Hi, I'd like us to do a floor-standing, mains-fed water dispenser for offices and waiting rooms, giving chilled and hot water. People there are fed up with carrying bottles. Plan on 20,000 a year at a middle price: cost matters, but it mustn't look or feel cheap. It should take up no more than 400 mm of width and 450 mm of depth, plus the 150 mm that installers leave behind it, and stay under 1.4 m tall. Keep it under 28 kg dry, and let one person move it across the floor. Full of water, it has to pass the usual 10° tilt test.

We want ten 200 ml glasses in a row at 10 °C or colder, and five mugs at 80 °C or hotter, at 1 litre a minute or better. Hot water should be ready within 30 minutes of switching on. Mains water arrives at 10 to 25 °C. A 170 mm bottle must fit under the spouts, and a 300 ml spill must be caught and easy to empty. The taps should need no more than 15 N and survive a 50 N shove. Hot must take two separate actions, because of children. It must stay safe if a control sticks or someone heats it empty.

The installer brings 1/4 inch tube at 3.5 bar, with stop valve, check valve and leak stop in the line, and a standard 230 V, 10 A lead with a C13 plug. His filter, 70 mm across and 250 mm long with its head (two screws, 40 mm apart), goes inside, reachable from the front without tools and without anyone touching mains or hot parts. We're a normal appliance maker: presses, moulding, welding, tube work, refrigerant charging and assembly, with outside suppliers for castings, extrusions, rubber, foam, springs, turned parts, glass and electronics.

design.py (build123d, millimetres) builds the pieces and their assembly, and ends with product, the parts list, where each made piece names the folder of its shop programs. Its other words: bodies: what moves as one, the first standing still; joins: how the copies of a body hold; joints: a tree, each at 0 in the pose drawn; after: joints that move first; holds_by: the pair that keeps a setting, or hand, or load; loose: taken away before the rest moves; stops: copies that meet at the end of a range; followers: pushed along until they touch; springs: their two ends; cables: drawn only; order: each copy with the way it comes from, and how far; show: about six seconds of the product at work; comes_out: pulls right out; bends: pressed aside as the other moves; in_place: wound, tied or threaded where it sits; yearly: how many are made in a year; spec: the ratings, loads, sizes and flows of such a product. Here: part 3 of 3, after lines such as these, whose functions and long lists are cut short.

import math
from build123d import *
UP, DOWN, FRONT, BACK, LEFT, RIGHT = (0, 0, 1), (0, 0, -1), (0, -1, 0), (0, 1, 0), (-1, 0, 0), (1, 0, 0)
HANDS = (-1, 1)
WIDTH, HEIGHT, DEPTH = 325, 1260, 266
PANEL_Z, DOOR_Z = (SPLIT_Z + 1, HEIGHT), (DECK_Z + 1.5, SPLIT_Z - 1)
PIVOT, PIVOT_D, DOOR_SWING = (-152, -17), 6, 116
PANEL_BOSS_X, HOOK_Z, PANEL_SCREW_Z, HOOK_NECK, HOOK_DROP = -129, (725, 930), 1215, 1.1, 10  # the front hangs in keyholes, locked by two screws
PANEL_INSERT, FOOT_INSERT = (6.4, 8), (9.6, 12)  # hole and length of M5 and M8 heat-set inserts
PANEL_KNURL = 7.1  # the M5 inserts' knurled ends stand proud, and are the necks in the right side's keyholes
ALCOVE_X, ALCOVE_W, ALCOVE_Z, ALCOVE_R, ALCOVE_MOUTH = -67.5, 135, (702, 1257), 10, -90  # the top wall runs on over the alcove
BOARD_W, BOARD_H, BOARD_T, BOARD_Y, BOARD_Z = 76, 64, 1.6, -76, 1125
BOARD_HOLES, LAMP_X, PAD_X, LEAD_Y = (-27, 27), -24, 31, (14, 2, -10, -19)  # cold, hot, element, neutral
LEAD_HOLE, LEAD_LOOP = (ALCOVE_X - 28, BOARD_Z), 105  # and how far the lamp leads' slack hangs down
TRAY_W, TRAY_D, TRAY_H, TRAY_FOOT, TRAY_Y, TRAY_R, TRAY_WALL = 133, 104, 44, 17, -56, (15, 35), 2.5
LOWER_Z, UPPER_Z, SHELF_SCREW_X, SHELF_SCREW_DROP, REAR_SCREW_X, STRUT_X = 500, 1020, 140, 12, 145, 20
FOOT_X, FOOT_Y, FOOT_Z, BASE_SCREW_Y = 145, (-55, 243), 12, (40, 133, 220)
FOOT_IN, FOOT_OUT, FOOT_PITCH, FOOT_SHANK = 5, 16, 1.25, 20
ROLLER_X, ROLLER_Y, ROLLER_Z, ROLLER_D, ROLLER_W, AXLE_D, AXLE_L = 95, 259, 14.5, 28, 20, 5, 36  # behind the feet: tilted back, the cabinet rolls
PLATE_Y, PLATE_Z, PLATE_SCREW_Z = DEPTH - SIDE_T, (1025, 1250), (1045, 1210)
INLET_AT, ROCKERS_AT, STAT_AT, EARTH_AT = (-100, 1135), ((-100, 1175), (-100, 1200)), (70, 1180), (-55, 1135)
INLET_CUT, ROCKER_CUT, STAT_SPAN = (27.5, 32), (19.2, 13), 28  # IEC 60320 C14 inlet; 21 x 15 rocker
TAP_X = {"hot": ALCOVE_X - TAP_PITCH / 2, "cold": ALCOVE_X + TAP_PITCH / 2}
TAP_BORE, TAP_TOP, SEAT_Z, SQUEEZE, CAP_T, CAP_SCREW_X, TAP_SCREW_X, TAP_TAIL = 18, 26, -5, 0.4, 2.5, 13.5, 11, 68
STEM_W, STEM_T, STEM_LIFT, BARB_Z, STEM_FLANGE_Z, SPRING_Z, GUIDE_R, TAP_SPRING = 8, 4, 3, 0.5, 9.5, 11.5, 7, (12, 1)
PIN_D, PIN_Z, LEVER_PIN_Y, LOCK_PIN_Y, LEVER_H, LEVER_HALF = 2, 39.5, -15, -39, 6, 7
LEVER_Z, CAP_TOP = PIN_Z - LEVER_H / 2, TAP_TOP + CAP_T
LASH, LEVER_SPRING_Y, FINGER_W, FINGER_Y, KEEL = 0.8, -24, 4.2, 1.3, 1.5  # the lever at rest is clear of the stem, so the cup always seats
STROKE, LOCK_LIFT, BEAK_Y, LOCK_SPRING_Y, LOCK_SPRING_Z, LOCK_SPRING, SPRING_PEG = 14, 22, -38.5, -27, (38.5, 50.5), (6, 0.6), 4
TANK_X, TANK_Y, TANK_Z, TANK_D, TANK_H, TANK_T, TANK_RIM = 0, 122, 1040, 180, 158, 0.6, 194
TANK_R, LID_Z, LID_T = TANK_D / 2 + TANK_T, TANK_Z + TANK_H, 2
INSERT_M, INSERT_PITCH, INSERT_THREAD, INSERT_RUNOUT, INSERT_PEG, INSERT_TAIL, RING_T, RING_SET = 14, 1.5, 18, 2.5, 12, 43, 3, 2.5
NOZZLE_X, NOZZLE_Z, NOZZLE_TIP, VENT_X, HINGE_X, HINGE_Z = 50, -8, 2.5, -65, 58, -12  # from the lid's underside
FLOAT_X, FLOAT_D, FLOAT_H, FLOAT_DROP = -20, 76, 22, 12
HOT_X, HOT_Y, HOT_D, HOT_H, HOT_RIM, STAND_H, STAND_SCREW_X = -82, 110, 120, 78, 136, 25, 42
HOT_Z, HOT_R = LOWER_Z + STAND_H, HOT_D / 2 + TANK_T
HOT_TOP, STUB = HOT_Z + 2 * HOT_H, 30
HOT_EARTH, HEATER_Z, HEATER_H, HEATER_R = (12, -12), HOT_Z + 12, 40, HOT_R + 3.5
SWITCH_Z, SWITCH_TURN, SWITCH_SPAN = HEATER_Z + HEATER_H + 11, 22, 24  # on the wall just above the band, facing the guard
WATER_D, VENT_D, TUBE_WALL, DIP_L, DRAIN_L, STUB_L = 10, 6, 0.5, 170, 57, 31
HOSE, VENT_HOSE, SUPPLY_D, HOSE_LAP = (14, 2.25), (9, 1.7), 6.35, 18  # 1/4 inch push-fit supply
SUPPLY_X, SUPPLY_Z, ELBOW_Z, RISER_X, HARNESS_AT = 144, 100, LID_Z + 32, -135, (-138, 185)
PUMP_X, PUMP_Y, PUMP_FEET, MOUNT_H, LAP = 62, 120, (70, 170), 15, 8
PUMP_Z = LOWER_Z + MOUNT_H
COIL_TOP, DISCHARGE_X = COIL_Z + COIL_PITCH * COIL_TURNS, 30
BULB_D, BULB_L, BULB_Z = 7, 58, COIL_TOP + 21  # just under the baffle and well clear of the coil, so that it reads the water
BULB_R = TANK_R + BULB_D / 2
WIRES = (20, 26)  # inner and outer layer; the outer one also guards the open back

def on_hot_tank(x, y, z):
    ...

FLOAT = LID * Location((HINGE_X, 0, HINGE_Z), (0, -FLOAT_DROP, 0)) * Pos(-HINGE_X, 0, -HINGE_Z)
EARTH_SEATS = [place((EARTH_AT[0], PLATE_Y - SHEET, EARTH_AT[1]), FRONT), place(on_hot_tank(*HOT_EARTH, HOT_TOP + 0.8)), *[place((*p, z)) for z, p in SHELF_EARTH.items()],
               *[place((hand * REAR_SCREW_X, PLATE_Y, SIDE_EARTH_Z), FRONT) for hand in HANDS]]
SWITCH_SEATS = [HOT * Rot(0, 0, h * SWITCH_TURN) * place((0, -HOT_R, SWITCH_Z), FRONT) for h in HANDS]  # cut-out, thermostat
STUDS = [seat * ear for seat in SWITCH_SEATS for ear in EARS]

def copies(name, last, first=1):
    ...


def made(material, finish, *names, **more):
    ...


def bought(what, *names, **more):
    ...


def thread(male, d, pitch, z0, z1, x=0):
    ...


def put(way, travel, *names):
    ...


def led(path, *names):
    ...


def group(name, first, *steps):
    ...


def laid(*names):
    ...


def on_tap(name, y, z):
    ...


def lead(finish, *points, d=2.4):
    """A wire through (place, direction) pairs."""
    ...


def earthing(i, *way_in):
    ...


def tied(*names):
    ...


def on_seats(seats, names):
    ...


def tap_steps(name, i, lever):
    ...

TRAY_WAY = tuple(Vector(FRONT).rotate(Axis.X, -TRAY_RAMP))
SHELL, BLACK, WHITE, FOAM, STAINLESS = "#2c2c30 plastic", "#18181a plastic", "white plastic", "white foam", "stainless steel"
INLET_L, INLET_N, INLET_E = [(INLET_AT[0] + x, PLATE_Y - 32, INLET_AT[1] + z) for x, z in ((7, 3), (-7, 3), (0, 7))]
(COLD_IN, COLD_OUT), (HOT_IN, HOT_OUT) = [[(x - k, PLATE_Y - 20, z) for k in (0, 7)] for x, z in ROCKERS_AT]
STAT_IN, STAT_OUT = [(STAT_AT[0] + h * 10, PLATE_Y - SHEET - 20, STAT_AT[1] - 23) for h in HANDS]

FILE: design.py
PUMP_E, PUMP_N, PUMP_L = [(PUMP_X + x, PUMP_Y - 98, PUMP_Z + 83) for x in (-12, 0, 12)]
FUSE_IN, FUSE_OUT, LIMIT_IN, LIMIT_OUT = [(Plane(seat).from_local_coords((h * 6, 0, 20)), -Plane(seat).z_dir) for seat in SWITCH_SEATS for h in HANDS]
HEATER_L, HEATER_N = [on_hot_tank(h * 8, -HOT_R - 8, HEATER_Z + HEATER_H / 2 + 15) for h in HANDS]

EARTH, TANK_EARTH, LOWER_EARTH, UPPER_EARTH, LEFT_EARTH, RIGHT_EARTH = [Plane(seat).from_local_coords((0, 18, 2.5)) for seat in EARTH_SEATS]
PADS = [(ALCOVE_X + PAD_X, BOARD_Y + BOARD_T, BOARD_Z + y) for y in LEAD_Y]


def down_harness(k):
    """The k-th wire's way from the rear plate through the upper shelf."""
    x, y, _ = Vector(4.5, 0).rotate(Axis.Z, 45 * k) + HARNESS_AT
    return [((x, y + 15, UPPER_Z + 85), DOWN), ((x, y, UPPER_Z + 15), DOWN), ((x, y, UPPER_Z - 30), DOWN)]


def to_pump(k):
    return [((-40, 185 + 3 * k, 930), RIGHT), ((PUMP_X - 12 + 12 * k, 110, 900), FRONT), ((PUMP_X - 12 + 12 * k, PUMP_Y - 98, 850), DOWN)]


def to_tank(k):
    """The k-th wire's way down the left side to the front of the hot tank."""
    return [((-150 + 3 * k, 160, 830), DOWN), ((-150 + 3 * k, 70, 730), FRONT), ((-122 + 4 * k, 18, 680), DOWN)]


def backward(*points):
    return [(p, -Vector(way)) for p, way in reversed(points)]


def to_board(k):
    """The k-th lamp lead's way along the left side and through the alcove's back; its loop lets the front panel come 120 off."""
    z = BOARD_Z + 30 - 3 * k
    x, dz, _ = Vector(2.5, 0).rotate(Axis.Z, 45 + 90 * k)
    loop = [((-124, 58 - 2 * k, z - LEAD_LOOP / 2), DOWN), ((-124, 40, z - LEAD_LOOP), FRONT), ((-115, 20 + 2 * k, z - LEAD_LOOP / 2), UP)]
    return [((-124, 190, z), FRONT), ((-124, 70, z), FRONT), *loop, ((LEAD_HOLE[0] + x, 10, LEAD_HOLE[1] + dz), FRONT), ((LEAD_HOLE[0] + x, -15, LEAD_HOLE[1] + dz), FRONT), (PADS[k], FRONT)]


product = {
    "name": "Floor-standing water dispenser, chilled and hot",
    "yearly": 20000,
    "pieces": {
        **made("ABS", SHELL, "Door", "Grip"),
        **made("ABS V0", SHELL, "Front panel", "Top cover"),
        **made("ABS V0", BLACK, "Tap cover"),
        **made("ABS", BLACK, "Base", "Drip tray"),
        **made("ABS", "#77797d plastic", "Grid"),
        **made("PC V0", "smoked clear plastic", "Label", flexible=True),  # flame-retardant film: it shuts the lamp holes in front of the mains board
        **made("steel DC01", "#2c2c30 paint", "Left side", "Right side"),
        **made("galvanised steel DX51D", "zinc steel", "Lower shelf", "Upper shelf", "Strut", "Guard", "Filter bracket", "Rear plate"),
        **made("steel DC01", "black paint", "Condenser strap"),
        **made("mild steel S235", "black paint", "Condenser tube", "Condenser wire"),
        **made("copper", "copper", "Evaporator", "Suction line", "Discharge line"),
        **made("copper", "copper", "Capillary", flexible=True),
        **made("stainless steel 304", STAINLESS, "Cold tank", "Cold outlet", "Hot tank bottom", "Hot tank top", "Dip tube", "Outlet tube", "Vent tube", "Drain tube", "Stand", "Tap spring", "Lever spring", "Lock spring"),
        **made("PP", WHITE, "Tap body", "Tank lid", "Baffle", "Float", "Float cap", "Bung", "Roller"),
        **made("PP", WHITE, "Tank insert", threads=[thread(True, INSERT_M, INSERT_PITCH, -INSERT_THREAD, -INSERT_RUNOUT)]),
        **made("acetal (POM)", WHITE, "Tap cap", "Stem"),
        **made("ABS", "#8a8d92 plastic", "Hot lever", "Cold lever"),
        **made("PP", "#c0281e plastic", "Lock"),
        **made("silicone", "white rubber", "Seat cup", "Float washer", "Sealing ring"),
        **made("foam", FOAM, "Tank seat", "Sleeve", "Foam top", "Jacket"),  # polystyrene bead; the jacket is polypropylene bead, for the heat
        **made("FR4", "green plastic", "Lamp board"),
        **bought("TAPPING 3.5x9.5", "Front shelf screw", "Rear shelf screw", "Strut screw", "Guard screw", "Strap screw", "Stand screw", "Panel screw", "Plate screw", "Cover screw"),
        **bought("TAPPING 3.5x13", "Bracket screw", "Base screw", "Tower screw"),
        **bought("TAPPING 2.9x13", "Tap screw"),
        **bought("TAPPING 2.9x9.5", "Cap screw"),
        **bought("TAPPING 2.9x8", "Board screw"),
        **bought("ISO7045 M4x10", "Earth screw"),
        **bought("ISO7045 M5x8", "Panel bolt"),
        **bought("ISO7045 M4x6", "Thermostat screw"),
        **bought("ISO7089 M4", "Hook washer"),
        **bought("brass heat-set insert M8 x 12, knurl 10.2, for a 9.6 hole", "Foot insert", material="brass", finish="brass", grams=3, threads=[thread(False, 8, FOOT_PITCH, 0, -FOOT_INSERT[1])]),
        **bought(f"brass heat-set insert M5 x 8, knurl {PANEL_KNURL}, for a 6.4 hole", "Panel insert", material="brass", finish="brass", grams=1, threads=[thread(False, 5, 0.8, 0, -PANEL_INSERT[1])]),
        **bought("ISO7040 M6", "Mount nut"),
        **bought("ISO4032 M4", "Earth nut"),
        **bought("ISO4032 M3", "Stud nut"),
        **bought("ISO4032 M14x1.5", "Insert nut", material="stainless steel 304"),
        **bought("STUD M4x12", "Earth stud"),
        **bought("ISO2338 5x36", "Axle"),
        # the grooves and knurls of these pins are left undrawn
        **bought("grooved pin ISO 8745 6 x 24, grooved over half its length", "Door pin", material="zinc steel", finish="zinc steel", grams=5),
        **bought("hinge pin 2 x 20, one end knurled to 2.2 over 2", "Lever pin", "Lock pin", material="stainless steel 304", finish=STAINLESS, grams=0.5),
        **bought("hinge pin 2 x 16, one end knurled to 2.2 over 2", "Float pin", material="stainless steel 304", finish=STAINLESS, grams=0.4),
        **bought("MAGNET 10x3", "Magnet"),
        **bought("levelling foot, fixed base M8 x 20, base 25, 100 kg", "Foot", material="zinc steel", finish="black plastic", grams=14, threads=[thread(True, 8, FOOT_PITCH, 0, FOOT_SHANK)]),
        **bought("rubber grommet for a 20 mm hole, 20 x 15, 1 mm panel", "Grommet", material="rubber", finish="black rubber", grams=2),
        **bought("rubber grommet for an 8 mm hole, 8 x 5, 1 mm panel", "Capillary grommet", material="rubber", finish="black rubber", grams=0.3),
        **bought("rubber buffer mount 20 x 15 M6, two studs 18 mm", "Mount", material="zinc steel", finish="black rubber", grams=20,
                 threads=[thread(True, 6, 1, 0, -18), thread(True, 6, 1, MOUNT_H, MOUNT_H + 18)]),
        **bought("hermetic compressor R134a, 230 V 100 W, with start relay and overload protector", "Compressor", material="mild steel", finish="black paint", grams=6500),
        **bought("copper filter drier 19 x 90, 3/16 inch to capillary", "Drier", material="copper", finish="copper", grams=30),
        **bought("copper reducer, 6 mm to capillary", "Reducer", material="copper", finish="copper", grams=2.5),
        **bought("copper coupling, 6 mm", "Coupling", material="copper", finish="copper", grams=2.5),
        **bought("closed-cell foam pipe lagging 6 x 6, slit, self-sealing", "Suction lagging", "Inlet lagging", material="foam", finish="black foam", grams=7, flexible=True),
        **bought("closed-cell foam pipe lagging 14 x 6, slit, self-sealing", "Cold lagging", material="foam", finish="black foam", grams=7, flexible=True),
        **bought("mica band heater 121 x 40, 230 V 435 W, with clamp", "Heater", material="stainless steel 304", finish=STAINLESS, grams=220),
        **bought("needled glass-fibre insulating tape 75 x 10, for 500 C", "Wrap", material="glass-fibre felt", finish="white felt", grams=35),
        **bought("snap-disc tank thermostat 90 C +-2, normally closed, 230 V 10 A", "Hot thermostat", material="phenolic", finish="black plastic", grams=6),
        **bought("bimetal thermal cut-out, 97 C +-2, manual reset, 10 A", "Cut-out", material="phenolic", finish="black plastic", grams=6),  # under the vented tank's boiling point
        **bought("weld stud M3 x 6, ISO 13918 PT, stainless", "Weld stud", material="stainless steel 304", finish=STAINLESS, grams=0.4, threads=[thread(True, 3, 0.5, 0.8, 6)]),
        **bought("weld stud M4 x 10, ISO 13918 PT, stainless", "Tank earth stud", material="stainless steel 304", finish=STAINLESS, grams=1, threads=[thread(True, 4, 0.7, 0.8, 10)]),
        **bought("capillary thermostat 2-11 C, 230 V 6 A, screw adjusted", "Cold thermostat", material="phenolic", finish=WHITE, grams=60,
                 threads=[thread(False, 4, 0.7, 0, -6.5, h * STAT_SPAN / 2) for h in HANDS]),
        **bought("capillary thermostat 2-11 C, 230 V 6 A, screw adjusted", "Adjuster", material="zinc steel", finish="zinc steel", grams=3),
        **bought("sensing bulb 7 x 58, sold on the cold control's capillary", "Bulb", material="copper", finish="copper", grams=12),
        **bought("IEC appliance inlet C14, 10 A, with fuse, snap-in, 1 mm panel", "Power inlet", material="pa6", finish="black plastic", grams=17),
        **bought("snap-in mains rocker switch, 230 V 6 A", "Switch", "Rocker", material="pa66", finish="black plastic", grams=2),
        **bought("earth ring terminal for an M4 stud", "Earth terminal", material="copper, tinned", finish="tin", grams=0.6),
        **bought("DIN 6798 A toothed lock washer M4", "Lock washer", material="spring steel", finish="zinc steel", grams=0.1),
        **bought("push-fit elbow 1/4 inch, for drinking water, 10 bar", "Elbow", material="acetal", finish="grey plastic", grams=8),
        **bought("push-fit bulkhead union 1/4 inch, M16x1.5, 10 bar", "Bulkhead", material="acetal", finish="grey plastic", grams=9, threads=[thread(True, 16, 1.5, 0, -14)]),
        **bought("hex lock nut M16x1.5, 19 across flats, 6 high", "Bulkhead nut", material="pa6", finish="grey plastic", grams=1, threads=[thread(False, 16, 1.5, 0, 6)]),
        **bought("polyethylene water tube 1/4 inch, 10 bar", "Supply tube", material="LDPE", finish=WHITE, grams=22, flexible=True, tube=SUPPLY_D),
        **bought("food-grade silicone hose 9.5 x 14", "Cold hose", "Hot hose", "Feed hose", "Drain hose", material="silicone", finish="white rubber", grams=30, flexible=True, tube=HOSE[0]),
        **bought("food-grade silicone hose 5.6 x 9", "Vent hose", material="silicone", finish="white rubber", grams=28, flexible=True, tube=VENT_HOSE[0]),
        **bought("cable tie 2.5 x 100, nylon, 80 N", "Hose tie", "Vent tie", material="pa66", finish="natural white nylon", grams=0.3, flexible=True),
        **bought("stainless cable tie 4.6 x 520", "Wrap tie", material="stainless steel 304", finish=STAINLESS, grams=5, flexible=True),
        **bought("screw hose clip 13-15, band 9", "Hose clip", material="stainless steel 304", finish=STAINLESS, grams=5),
    },
    "bodies": {
        "frame": ["Base-1"], "door": ["Door-1", *copies("Magnet", 2)], "tray": ["Drip tray-1", "Grid-1"],
        "hot lever": ["Hot lever-1", "Lock pin-1"], "lock": ["Lock-1"], "cold lever": ["Cold lever-1"],
        "hot stem": ["Stem-1", "Seat cup-1"], "cold stem": ["Stem-2", "Seat cup-2"], "float": ["Float-1", "Float cap-1", "Float washer-1"],
        **{f"foot {i}": [f"Foot-{i}"] for i in range(1, 5)}, "left roller": ["Roller-1"], "right roller": ["Roller-2"], "cold rocker": ["Rocker-1"], "hot rocker": ["Rocker-2"], "adjuster": ["Adjuster-1"],
    },
    "joins": [
        # the knurled inserts of the base and the front panel are set hot
        *[[n, "Base-1", "press"] for n in (*copies("Foot insert", 4), "Door pin-1")],
        *[[n, "Base-1", "snap"] for n in copies("Axle", 2)],
        ["Grip-1", "Left side-1", "snap"], ["Grip-2", "Right side-1", "snap"],
        *[[n, "Upper shelf-1" if i else "Lower shelf-1", "snap"] for i, n in enumerate(copies("Grommet", 6))], ["Capillary grommet-1", "Lower shelf-1", "snap"],
        # resistance welds
        *[[n, "Condenser tube-1", "weld"] for n in copies("Condenser wire", sum(WIRES))],
        *[[n, w, "weld"] for n in copies("Condenser strap", 2) for w in ("Condenser wire-1", f"Condenser wire-{WIRES[0]}")],
        # in the order of the refrigerant's way; these are torch brazed with silver alloy
        *[[a + "-1", b + "-1", "solder"] for a, b in (("Compressor", "Discharge line"), ("Discharge line", "Condenser tube"), ("Condenser tube", "Drier"), ("Drier", "Capillary"),
                                                      ("Capillary", "Reducer"), ("Reducer", "Evaporator"), ("Evaporator", "Coupling"), ("Coupling", "Suction line"), ("Suction line", "Compressor"))],
        ["Suction lagging-1", "Suction line-1", "press"], ["Inlet lagging-1", "Evaporator-1", "press"], ["Cold lagging-1", "Cold hose-1", "press"],
        # TIG, spot and stud welds
        *[[n, "Hot tank bottom-1", "weld"] for n in ("Hot tank top-1", "Stand-1", "Drain tube-1", *copies("Weld stud", 4))],
        *[[n, "Hot tank top-1", "weld"] for n in ("Dip tube-1", "Outlet tube-1", "Vent tube-1", "Tank earth stud-1")], ["Cold outlet-1", "Cold tank-1", "weld"],
        # tanks, hoses, taps and trim
        ["Heater-1", "Hot tank bottom-1", "clamp"], ["Jacket-1", "Hot tank top-1", "press"], ["Wrap-1", "Heater-1", "tie"], ["Wrap tie-1", "Wrap-1", "clamp"],
        ["Tank seat-1", "Upper shelf-1", "press"], ["Cold tank-1", "Tank seat-1", "press"], ["Sleeve-1", "Tank seat-1", "press"], ["Foam top-1", "Tank lid-1", "press"],
        ["Evaporator-1", "Cold tank-1", "glue"], ["Bulb-1", "Cold tank-1", "glue"],  # both lie in heat-transfer paste under foil tape
        ["Baffle-1", "Tank insert-1", "press"], ["Tank lid-1", "Cold tank-1", "snap"],  # the baffle also clicks in by its bead
        ["Float cap-1", "Float-1", "weld"],  # hot plate weld of the two flat rims, then leak tested under water
        ["Float washer-1", "Float-1", "snap"], ["Float pin-1", "Tank lid-1", "press"],
        ["Elbow-1", "Tank lid-1", "press"], ["Elbow-1", "Supply tube-1", "press"], ["Bulkhead-1", "Supply tube-1", "press"],  # toothed collets and O-rings hold and seal these
        *[[hose + "-1", end, "press"] for hose, ends in (("Cold hose", ("Cold outlet-1", "Tap body-2")), ("Hot hose", ("Outlet tube-1", "Tap body-1")), ("Feed hose", ("Tank insert-1", "Dip tube-1")),
                                                        ("Drain hose", ("Drain tube-1", "Bung-1")), ("Vent hose", ("Vent tube-1", "Tank lid-1"))) for end in ends],
        *[[f"Hose tie-{2 * i + k}", hose + " hose-1", "clamp"] for i, hose in enumerate(("Cold", "Hot", "Feed")) for k in (1, 2)],
        *[[n, "Drain hose-1", "clamp"] for n in copies("Hose clip", 2)],
        *[[n, "Vent hose-1", "clamp"] for n in copies("Vent tie", 2)],
        *[[n, "Door-1", "glue"] for n in copies("Magnet", 2)],
        *[[n, "Front panel-1", "press"] for n in copies("Panel insert", 3)],
        *[[f"{a}-{i}", f"{b}-{i}", "press"] for a, b in (("Seat cup", "Stem"), ("Lever pin", "Tap cap")) for i in (1, 2)],
        ["Lock pin-1", "Hot lever-1", "press"], ["Label-1", "Tap cover-1", "glue"], ["Grid-1", "Drip tray-1", "rests"],
        *[[n, "Rear plate-1", "snap"] for n in ("Power inlet-1", *copies("Switch", 2))], ["Earth stud-1", "Rear plate-1", "press"],
    ],
    "joints": [
        {"name": "door", "type": "hinge", "on": "frame", "moves": "door", "at": [*PIVOT, DOOR_Z[0]], "axis": DOWN, "range": [0, DOOR_SWING], "holds_by": ["Magnet-1", "Right side-1"]},
        {"name": "tray", "type": "slide", "on": "frame", "moves": "tray", "at": [ALCOVE_X, TRAY_Y, ALCOVE_Z[0]], "axis": TRAY_WAY, "range": [0, TRAY_D], "loose": True},
        {"name": "cold lever", "type": "hinge", "on": "frame", "moves": "cold lever", "at": on_tap("cold", LEVER_PIN_Y, PIN_Z), "axis": RIGHT, "range": [0, STROKE]},
        {"name": "hot lever", "type": "hinge", "on": "frame", "moves": "hot lever", "at": on_tap("hot", LEVER_PIN_Y, PIN_Z), "axis": RIGHT, "range": [0, STROKE], "after": {"lock": LOCK_LIFT}},
        {"name": "lock", "type": "hinge", "on": "hot lever", "moves": "lock", "at": on_tap("hot", LOCK_PIN_Y, PIN_Z), "axis": LEFT, "range": [0, LOCK_LIFT]},
        *[{"name": t + " stem", "type": "slide", "on": "frame", "moves": t + " stem", "at": on_tap(t, 0, 0), "axis": UP, "range": [0, STEM_LIFT]} for t in TAP_X],
        {"name": "float", "type": "hinge", "on": "frame", "moves": "float", "at": [HINGE_X, TANK_Y, LID_Z + HINGE_Z], "axis": BACK, "range": [0, FLOAT_DROP], "holds_by": "load"},
        *[{"name": n, "type": "hinge", "on": "frame", "moves": n, "at": [h * ROLLER_X, ROLLER_Y, ROLLER_Z], "axis": RIGHT} for h, n in zip(HANDS, ("left roller", "right roller"))],
        *[{"name": n, "type": "hinge", "on": "frame", "moves": n, "at": [x, PLATE_Y + 1, z], "axis": UP, "range": [0, 20], "holds_by": [f"Rocker-{i}", f"Switch-{i}"]}
          for i, n, (x, z) in zip((1, 2), ("cold rocker", "hot rocker"), ROCKERS_AT)],
        *[{"name": f"foot {i}", "type": "screw", "on": "frame", "moves": f"foot {i}", "at": [x, y, FOOT_Z], "axis": UP, "pitch": FOOT_PITCH,
           "range": [-360 * FOOT_OUT / FOOT_PITCH, 360 * FOOT_IN / FOOT_PITCH], "comes_out": True} for i, (x, y) in enumerate([(h * FOOT_X, y) for h in HANDS for y in FOOT_Y], 1)],
        {"name": "adjuster", "type": "hinge", "on": "frame", "moves": "adjuster", "at": [STAT_AT[0], PLATE_Y, STAT_AT[1]], "axis": FRONT, "range": [0, 270], "holds_by": ["Adjuster-1", "Cold thermostat-1"]},
    ],

    "stops": [
        {"joint": "door", "at": 0, "between": ["Magnet-1", "Right side-1"]}, {"joint": "door", "at": DOOR_SWING, "between": ["Door-1", "Left side-1"]},
        *[{"joint": t + " lever", "at": at, "between": [t.title() + " lever-1", f"Tap cap-{i}"]} for i, t in enumerate(TAP_X, 1) for at in (0, STROKE)],
        *[{"joint": "lock", "at": at, "between": ["Lock-1", "Hot lever-1"]} for at in (0, LOCK_LIFT)],
        *[{"joint": t + " stem", "at": 0, "between": [f"Seat cup-{i}", f"Tap body-{i}"]} for i, t in enumerate(TAP_X, 1)],
        {"joint": "float", "at": 0, "between": ["Float-1", "Tank lid-1"]}, {"joint": "float", "at": FLOAT_DROP, "between": ["Float washer-1", "Tank lid-1"]},
    ],
    "followers": [{"joint": t + " stem", "between": [f"Stem-{i}", t.title() + " lever-1"], "toward": -1} for i, t in enumerate(TAP_X, 1)],
    "bends": [[f"Seat cup-{i}", f"Tap cap-{i}"] for i in (1, 2)],  # the cap holds the rim still, and the thin wall rolls as the nose rises

    "springs": [
        *[{"copy": f"Tap spring-{i}", "from": [t + " stem", on_tap(t, 0, SPRING_Z)], "to": ["frame", on_tap(t, 0, TAP_TOP)]} for i, t in enumerate(TAP_X, 1)],
        *[{"copy": f"Lever spring-{i}", "from": ["frame", on_tap(t, LEVER_SPRING_Y, CAP_TOP)], "to": [t + " lever", on_tap(t, LEVER_SPRING_Y, LEVER_Z)]} for i, t in enumerate(TAP_X, 1)],
        {"copy": "Lock spring-1", "from": ["hot lever", on_tap("hot", LOCK_SPRING_Y, LOCK_SPRING_Z[0])], "to": ["lock", on_tap("hot", LOCK_SPRING_Y, LOCK_SPRING_Z[1])]},
    ],
    "cables": [
        # live, from the fused inlet to both switches
        *[lead("brown", (INLET_L, FRONT), ((p[0] + 12, p[1] - 28, p[2] - 15), UP), (p, BACK)) for p in (COLD_IN, HOT_IN)],
        # cold branch
        lead("brown", (COLD_OUT, FRONT), ((-95, 232, 1160), RIGHT), ((-30, 248, 1165), RIGHT), ((30, 248, 1140), RIGHT), (STAT_IN, UP)),
        lead("brown", (STAT_OUT, DOWN), ((30, 250, 1105), LEFT), ((-70, 245, 1100), LEFT), *down_harness(0)[1:], *to_pump(2), (PUMP_L, DOWN)),
        lead("blue", (INLET_N, FRONT), *down_harness(1), *to_pump(1), (PUMP_N, DOWN)),
        # hot branch
        lead("brown", (HOT_OUT, FRONT), *down_harness(2), *to_tank(0), FUSE_IN),
        lead("brown", *backward(FUSE_OUT), ((HOT_X, 14, SWITCH_Z), RIGHT), LIMIT_IN),
        lead("brown", *backward(LIMIT_OUT), ((HOT_X + 26, 18, SWITCH_Z + 14), LEFT), ((HOT_X + 8, 34, SWITCH_Z + 4), DOWN), (HEATER_L, DOWN)),
        lead("blue", (INLET_N, FRONT), *down_harness(3), *to_tank(1), ((HOT_X - 8, 30, SWITCH_Z + 15), DOWN), (HEATER_N, DOWN)),
        lead("green", (INLET_E, FRONT), ((-75, 232, 1168), RIGHT), (EARTH, DOWN)),
        lead("green", (EARTH, UP), ((-75, 250, 1152), DOWN), ((-85, 235, 1112), LEFT), *down_harness(4)[1:], *to_pump(0), (PUMP_E, DOWN)),
        lead("green", (EARTH, UP), ((-72, 252, 1152), DOWN), ((-85, 238, 1108), LEFT), *down_harness(5)[1:], ((HOT_X + HOT_EARTH[0], 165, 760), DOWN), ((HOT_X + HOT_EARTH[0], 140, HOT_TOP + 7), FRONT), (TANK_EARTH, FRONT)),
        lead("green", (EARTH, UP), ((-70, 254, 1152), DOWN), ((-100, 254, 1060), LEFT), (UPPER_EARTH, FRONT)),
        lead("green", (EARTH, UP), ((-78, 252, 1152), DOWN), ((-85, 241, 1104), LEFT), *down_harness(7)[1:], (LEFT_EARTH, DOWN)),
        lead("green", (LEFT_EARTH, UP), ((-130, 252, 890), DOWN), ((-125, 252, LOWER_Z + 50), DOWN), ((-60, 254, LOWER_Z + 20), RIGHT), (LOWER_EARTH, FRONT)),
        lead("green", (LOWER_EARTH, BACK), ((-10, 256, LOWER_Z + 35), RIGHT), ((110, 256, LOWER_Z + 45), RIGHT), ((128, 254, LOWER_Z + 90), UP), ((130, 254, 890), UP), (RIGHT_EARTH, DOWN)),
        # lamps
        lead("brown", (COLD_OUT, FRONT), *to_board(0), d=1.8),
        lead("brown", (HOT_OUT, FRONT), *to_board(1), d=1.8),
        lead("red", *backward(*down_harness(6)[1:], *to_tank(2), ((HOT_X + 36, 14, SWITCH_Z + 25), DOWN), LIMIT_OUT), *to_board(2)[1:], d=1.8),
        lead("blue", (INLET_N, FRONT), *to_board(3), d=1.8),
        {"d": 1.5, "finish": "copper", "through": [["frame", [TANK_X + BULB_R, TANK_Y, BULB_Z], BACK], *[["frame", [TANK_X + BULB_R, y, COIL_TOP + 10.5], BACK] for y in (150, 205)],
                                                   ["frame", [STAT_AT[0] + 20, PLATE_Y - 22, STAT_AT[1]], LEFT]]},
    ],
    "order": [
        {"put": ["Base-1"]}, put(DOWN, 15, *copies("Foot insert", 4)), put(DOWN, 30, *copies("Foot", 4)),
        *[step for i in (1, 2) for step in (group(f"roller {i}", f"Roller-{i}", put(RIGHT, 40, f"Axle-{i}")), put(DOWN, 30, f"@roller {i}"))],
        put(UP, 20, "Door pin-1", "Filter bracket-1", "Left side-1", "Right side-1"), put(UP, 15, *copies("Bracket screw", 2), *copies("Base screw", 6)),
        put(BACK, 25, "Bulkhead-1"), put(FRONT, 25, "Bulkhead nut-1"),
        group("hot tank lid", "Hot tank top-1", put(UP, 10, "Tank earth stud-1"), put(UP, DIP_L, "Dip tube-1", "Outlet tube-1", "Vent tube-1")),
        group("hot tank", "Hot tank bottom-1", put(DOWN, 10, "Drain tube-1"), put(DOWN, 60, "Stand-1"), *on_seats(STUDS, copies("Weld stud", 4)), put(UP, 150, "@hot tank lid"), put(DOWN, 120, "Heater-1"),
              *on_seats(SWITCH_SEATS, ["Cut-out-1", "Hot thermostat-1"]), *on_seats(STUDS, copies("Stud nut", 4)), *earthing(2), put(UP, 120, "Jacket-1"),
              {"put": ["Wrap-1"], "in_place": "wound"}, tied("Wrap tie-1")),
        group("lower deck", "Lower shelf-1", put(UP, 20, *copies("Mount", 4)), put(DOWN, 20, *copies("Mount nut", 4)), put(UP, 25, "Compressor-1"), *[led([[0, 0, 18], [h * 60, 0, 0]], *copies("Mount nut", last, last - 1)) for h, last in zip(HANDS, (6, 8))],
              put(UP, 15, "Discharge line-1", "Suction line-1"), put(UP, 15, "Coupling-1"), put(UP, 70, "@hot tank"), put(DOWN, 15, *copies("Stand screw", 2)), put(UP, 10, "Grommet-1", "Capillary grommet-1"), *earthing(3)),
        group("upper deck", "Upper shelf-1", *earthing(4), put(UP, 10, *copies("Grommet", 6, 2))), put(UP, 800, "@lower deck"), put(UP, 260, "@upper deck"), put(FRONT, 15, *copies("Front shelf screw", 4)), put(BACK, 15, *copies("Rear shelf screw", 4)),
        put(FRONT, 10, "Strut-1"), put(FRONT, 15, *copies("Strut screw", 2)), *earthing(5, (35, 0, 0), (0, 60, 0)), *earthing(6, (-35, 0, 0), (0, 60, 0)),
        put(UP, 20, "Tank seat-1"),
        group("reservoir", "Cold tank-1", put(DOWN, 10, "Cold outlet-1"), put(DOWN, 130, "Evaporator-1"), put(DOWN, 12, "Reducer-1"), put(RIGHT, 15, "Bulb-1"), put(UP, 170, "Sealing ring-1"),
              put(UP, 210, "Tank insert-1"), put(DOWN, 45, "Insert nut-1"), put(UP, 160, "Baffle-1")),
        put(UP, 420, "@reservoir"),
        group("condenser", "Condenser tube-1", put(FRONT, 10, *copies("Condenser wire", WIRES[0])), put(FRONT, 10, *copies("Condenser strap", 2)),
              put(BACK, 10, *copies("Condenser wire", sum(WIRES), WIRES[0] + 1)), put(DOWN, 15, "Drier-1")),
        led([[0, 0, LAP + 1], [0, 90, 0]], "@condenser"), put(BACK, 15, *copies("Strap screw", 4)), *laid("Capillary-1"),
        # the circuit is brazed and charged, and the tanks are piped and wired, through the open front
        *laid("Suction lagging-1", "Inlet lagging-1"), put(UP, 200, "Sleeve-1"), put(LEFT, 20, "Grip-1"), put(RIGHT, 20, "Grip-2"),
        group("float valve", "Float-1", put(tuple(Plane(FLOAT).z_dir), 8, "Float cap-1", "Float washer-1")),
        group("lid", "Tank lid-1", put(DOWN, 20, "@float valve"), put(FRONT, 25, "Float pin-1")), put(UP, 70, "@lid"), put(UP, 25, "Elbow-1"),
        *laid("Supply tube-1", "Vent hose-1", "Feed hose-1", "Cold hose-1", "Hot hose-1", "Cold lagging-1"), tied(*copies("Vent tie", 2), "Hose tie-1", "Hose tie-3", "Hose tie-5", "Hose tie-6"),
        group("drain", "Drain hose-1", put(UP, 40, "Hose clip-1"), put(DOWN, 20, "Hose clip-2"), put(DOWN, 25, "Bung-1")), put(DOWN, 45, "@drain"),
        group("electrics", "Rear plate-1", put(BACK, 15, "Earth stud-1"), put(BACK, 35, "Power inlet-1"), *[put(BACK, 25, f"Switch-{i}", f"Rocker-{i}") for i in (1, 2)],
              put(FRONT, 12, "Cold thermostat-1", "Adjuster-1"), put(BACK, 10, *copies("Thermostat screw", 2)), *earthing(1)),
        put(UP, 220, "@electrics"), put(BACK, 15, *copies("Plate screw", 4)), put(FRONT, 10, "Guard-1"), put(FRONT, 15, *copies("Guard screw", 4)),
        group("door leaf", "Door-1", put(BACK, 6, *copies("Magnet", 2))), led([[0, 0, 12], [0, -30, 0]], "@door leaf"),
        group("locked lever", "Hot lever-1", put(UP, 10, "Lock spring-1"), led([[0, -3, 0], [0, 0, 30]], "Lock-1"), put(RIGHT, 30, "Lock pin-1")),
        *tap_steps("hot", 1, "@locked lever"), *tap_steps("cold", 2, "Cold lever-1"),
        group("facia", "Tap cover-1", put(FRONT, 5, "Label-1"), put(BACK, 15, "Lamp board-1"), put(BACK, 12, *copies("Board screw", 2))),
        group("front", "Front panel-1", put(BACK, 10, *copies("Panel insert", 3), *copies("Hook washer", 2)), put(BACK, 15, *copies("Panel bolt", 2), *copies("Panel screw", 2)),
              put(FRONT, 110, "@hot tap"), put(FRONT, 110, "@cold tap"), put(BACK, 16, *copies("Tap screw", 4)), put(FRONT, 55, "@facia"), put(BACK, 80, *copies("Tower screw", 4))),
        # the taps are tied into their hoses while the front is held off; it then drops into the keyholes and the door, and is locked from the open top
        led([[0, 0, HOOK_DROP], [0, -40, 0]], "@front"), tied("Hose tie-2", "Hose tie-4"), led([[0, 15, 0], [0, 0, 60]], "Panel bolt-3", "Panel screw-3"),
        put(UP, 70, "Foam top-1"), led([[0, 9, 0], [0, 0, 45]], "Top cover-1"), put(BACK, 15, *copies("Cover screw", 2)),
        group("tray set", "Drip tray-1", put(UP, 8, "Grid-1")), put(TRAY_WAY, 130, "@tray set"),
    ],
    "show": [
        {"move": {"cold rocker": 20, "hot rocker": 20}, "seconds": 0.3}, {"light": True, "seconds": 0.4},
        {"move": {"cold lever": STROKE}, "seconds": 0.8}, {"move": {"cold lever": 0, "float": FLOAT_DROP}, "seconds": 0.5},
        {"move": {"lock": LOCK_LIFT}, "seconds": 0.5}, {"move": {"hot lever": STROKE}, "seconds": 0.7}, {"move": {"hot lever": 0}, "seconds": 0.4}, {"move": {"lock": 0}, "seconds": 0.3},
        {"move": {"door": 100}, "seconds": 1.3}, {"move": {"door": 0}, "seconds": 1},
    ],
    "spec": {
        "size": [WIDTH, None, HEIGHT], "grams": 22500, "volts": 230, "watts": 535, "hot": {"Heater-1": 200},
        "work": [{"drive": t + " lever", "by": "finger", "out": t + " stem", "travel": STEM_LIFT} for t in TAP_X],
        "loads": [{"joint": t + " lever", "newtons": 50} for t in TAP_X],
        "flows": [
            {"of": "water", "bar": 3.5, "in": [SUPPLY_X, DEPTH + 8, SUPPLY_Z], "out": [NOZZLE_X - 15, TANK_Y + 30, LID_Z - 30], "open": {"float": 0}, "shut": {"float": FLOAT_DROP}, "bore": 1.4},
            *[{"of": "water", "bar": 0.02, "in": [TANK_X + 40, TANK_Y + 40, TANK_Z + z], "out": on_tap(t, 0, -18), "open": {t + " lever": STROKE, **more}, "shut": {t + " lever": 0}, "bore": 5}
              for t, z, more in (("cold", 30, {}), ("hot", 100, {"lock": LOCK_LIFT}))],
        ],
    },
}
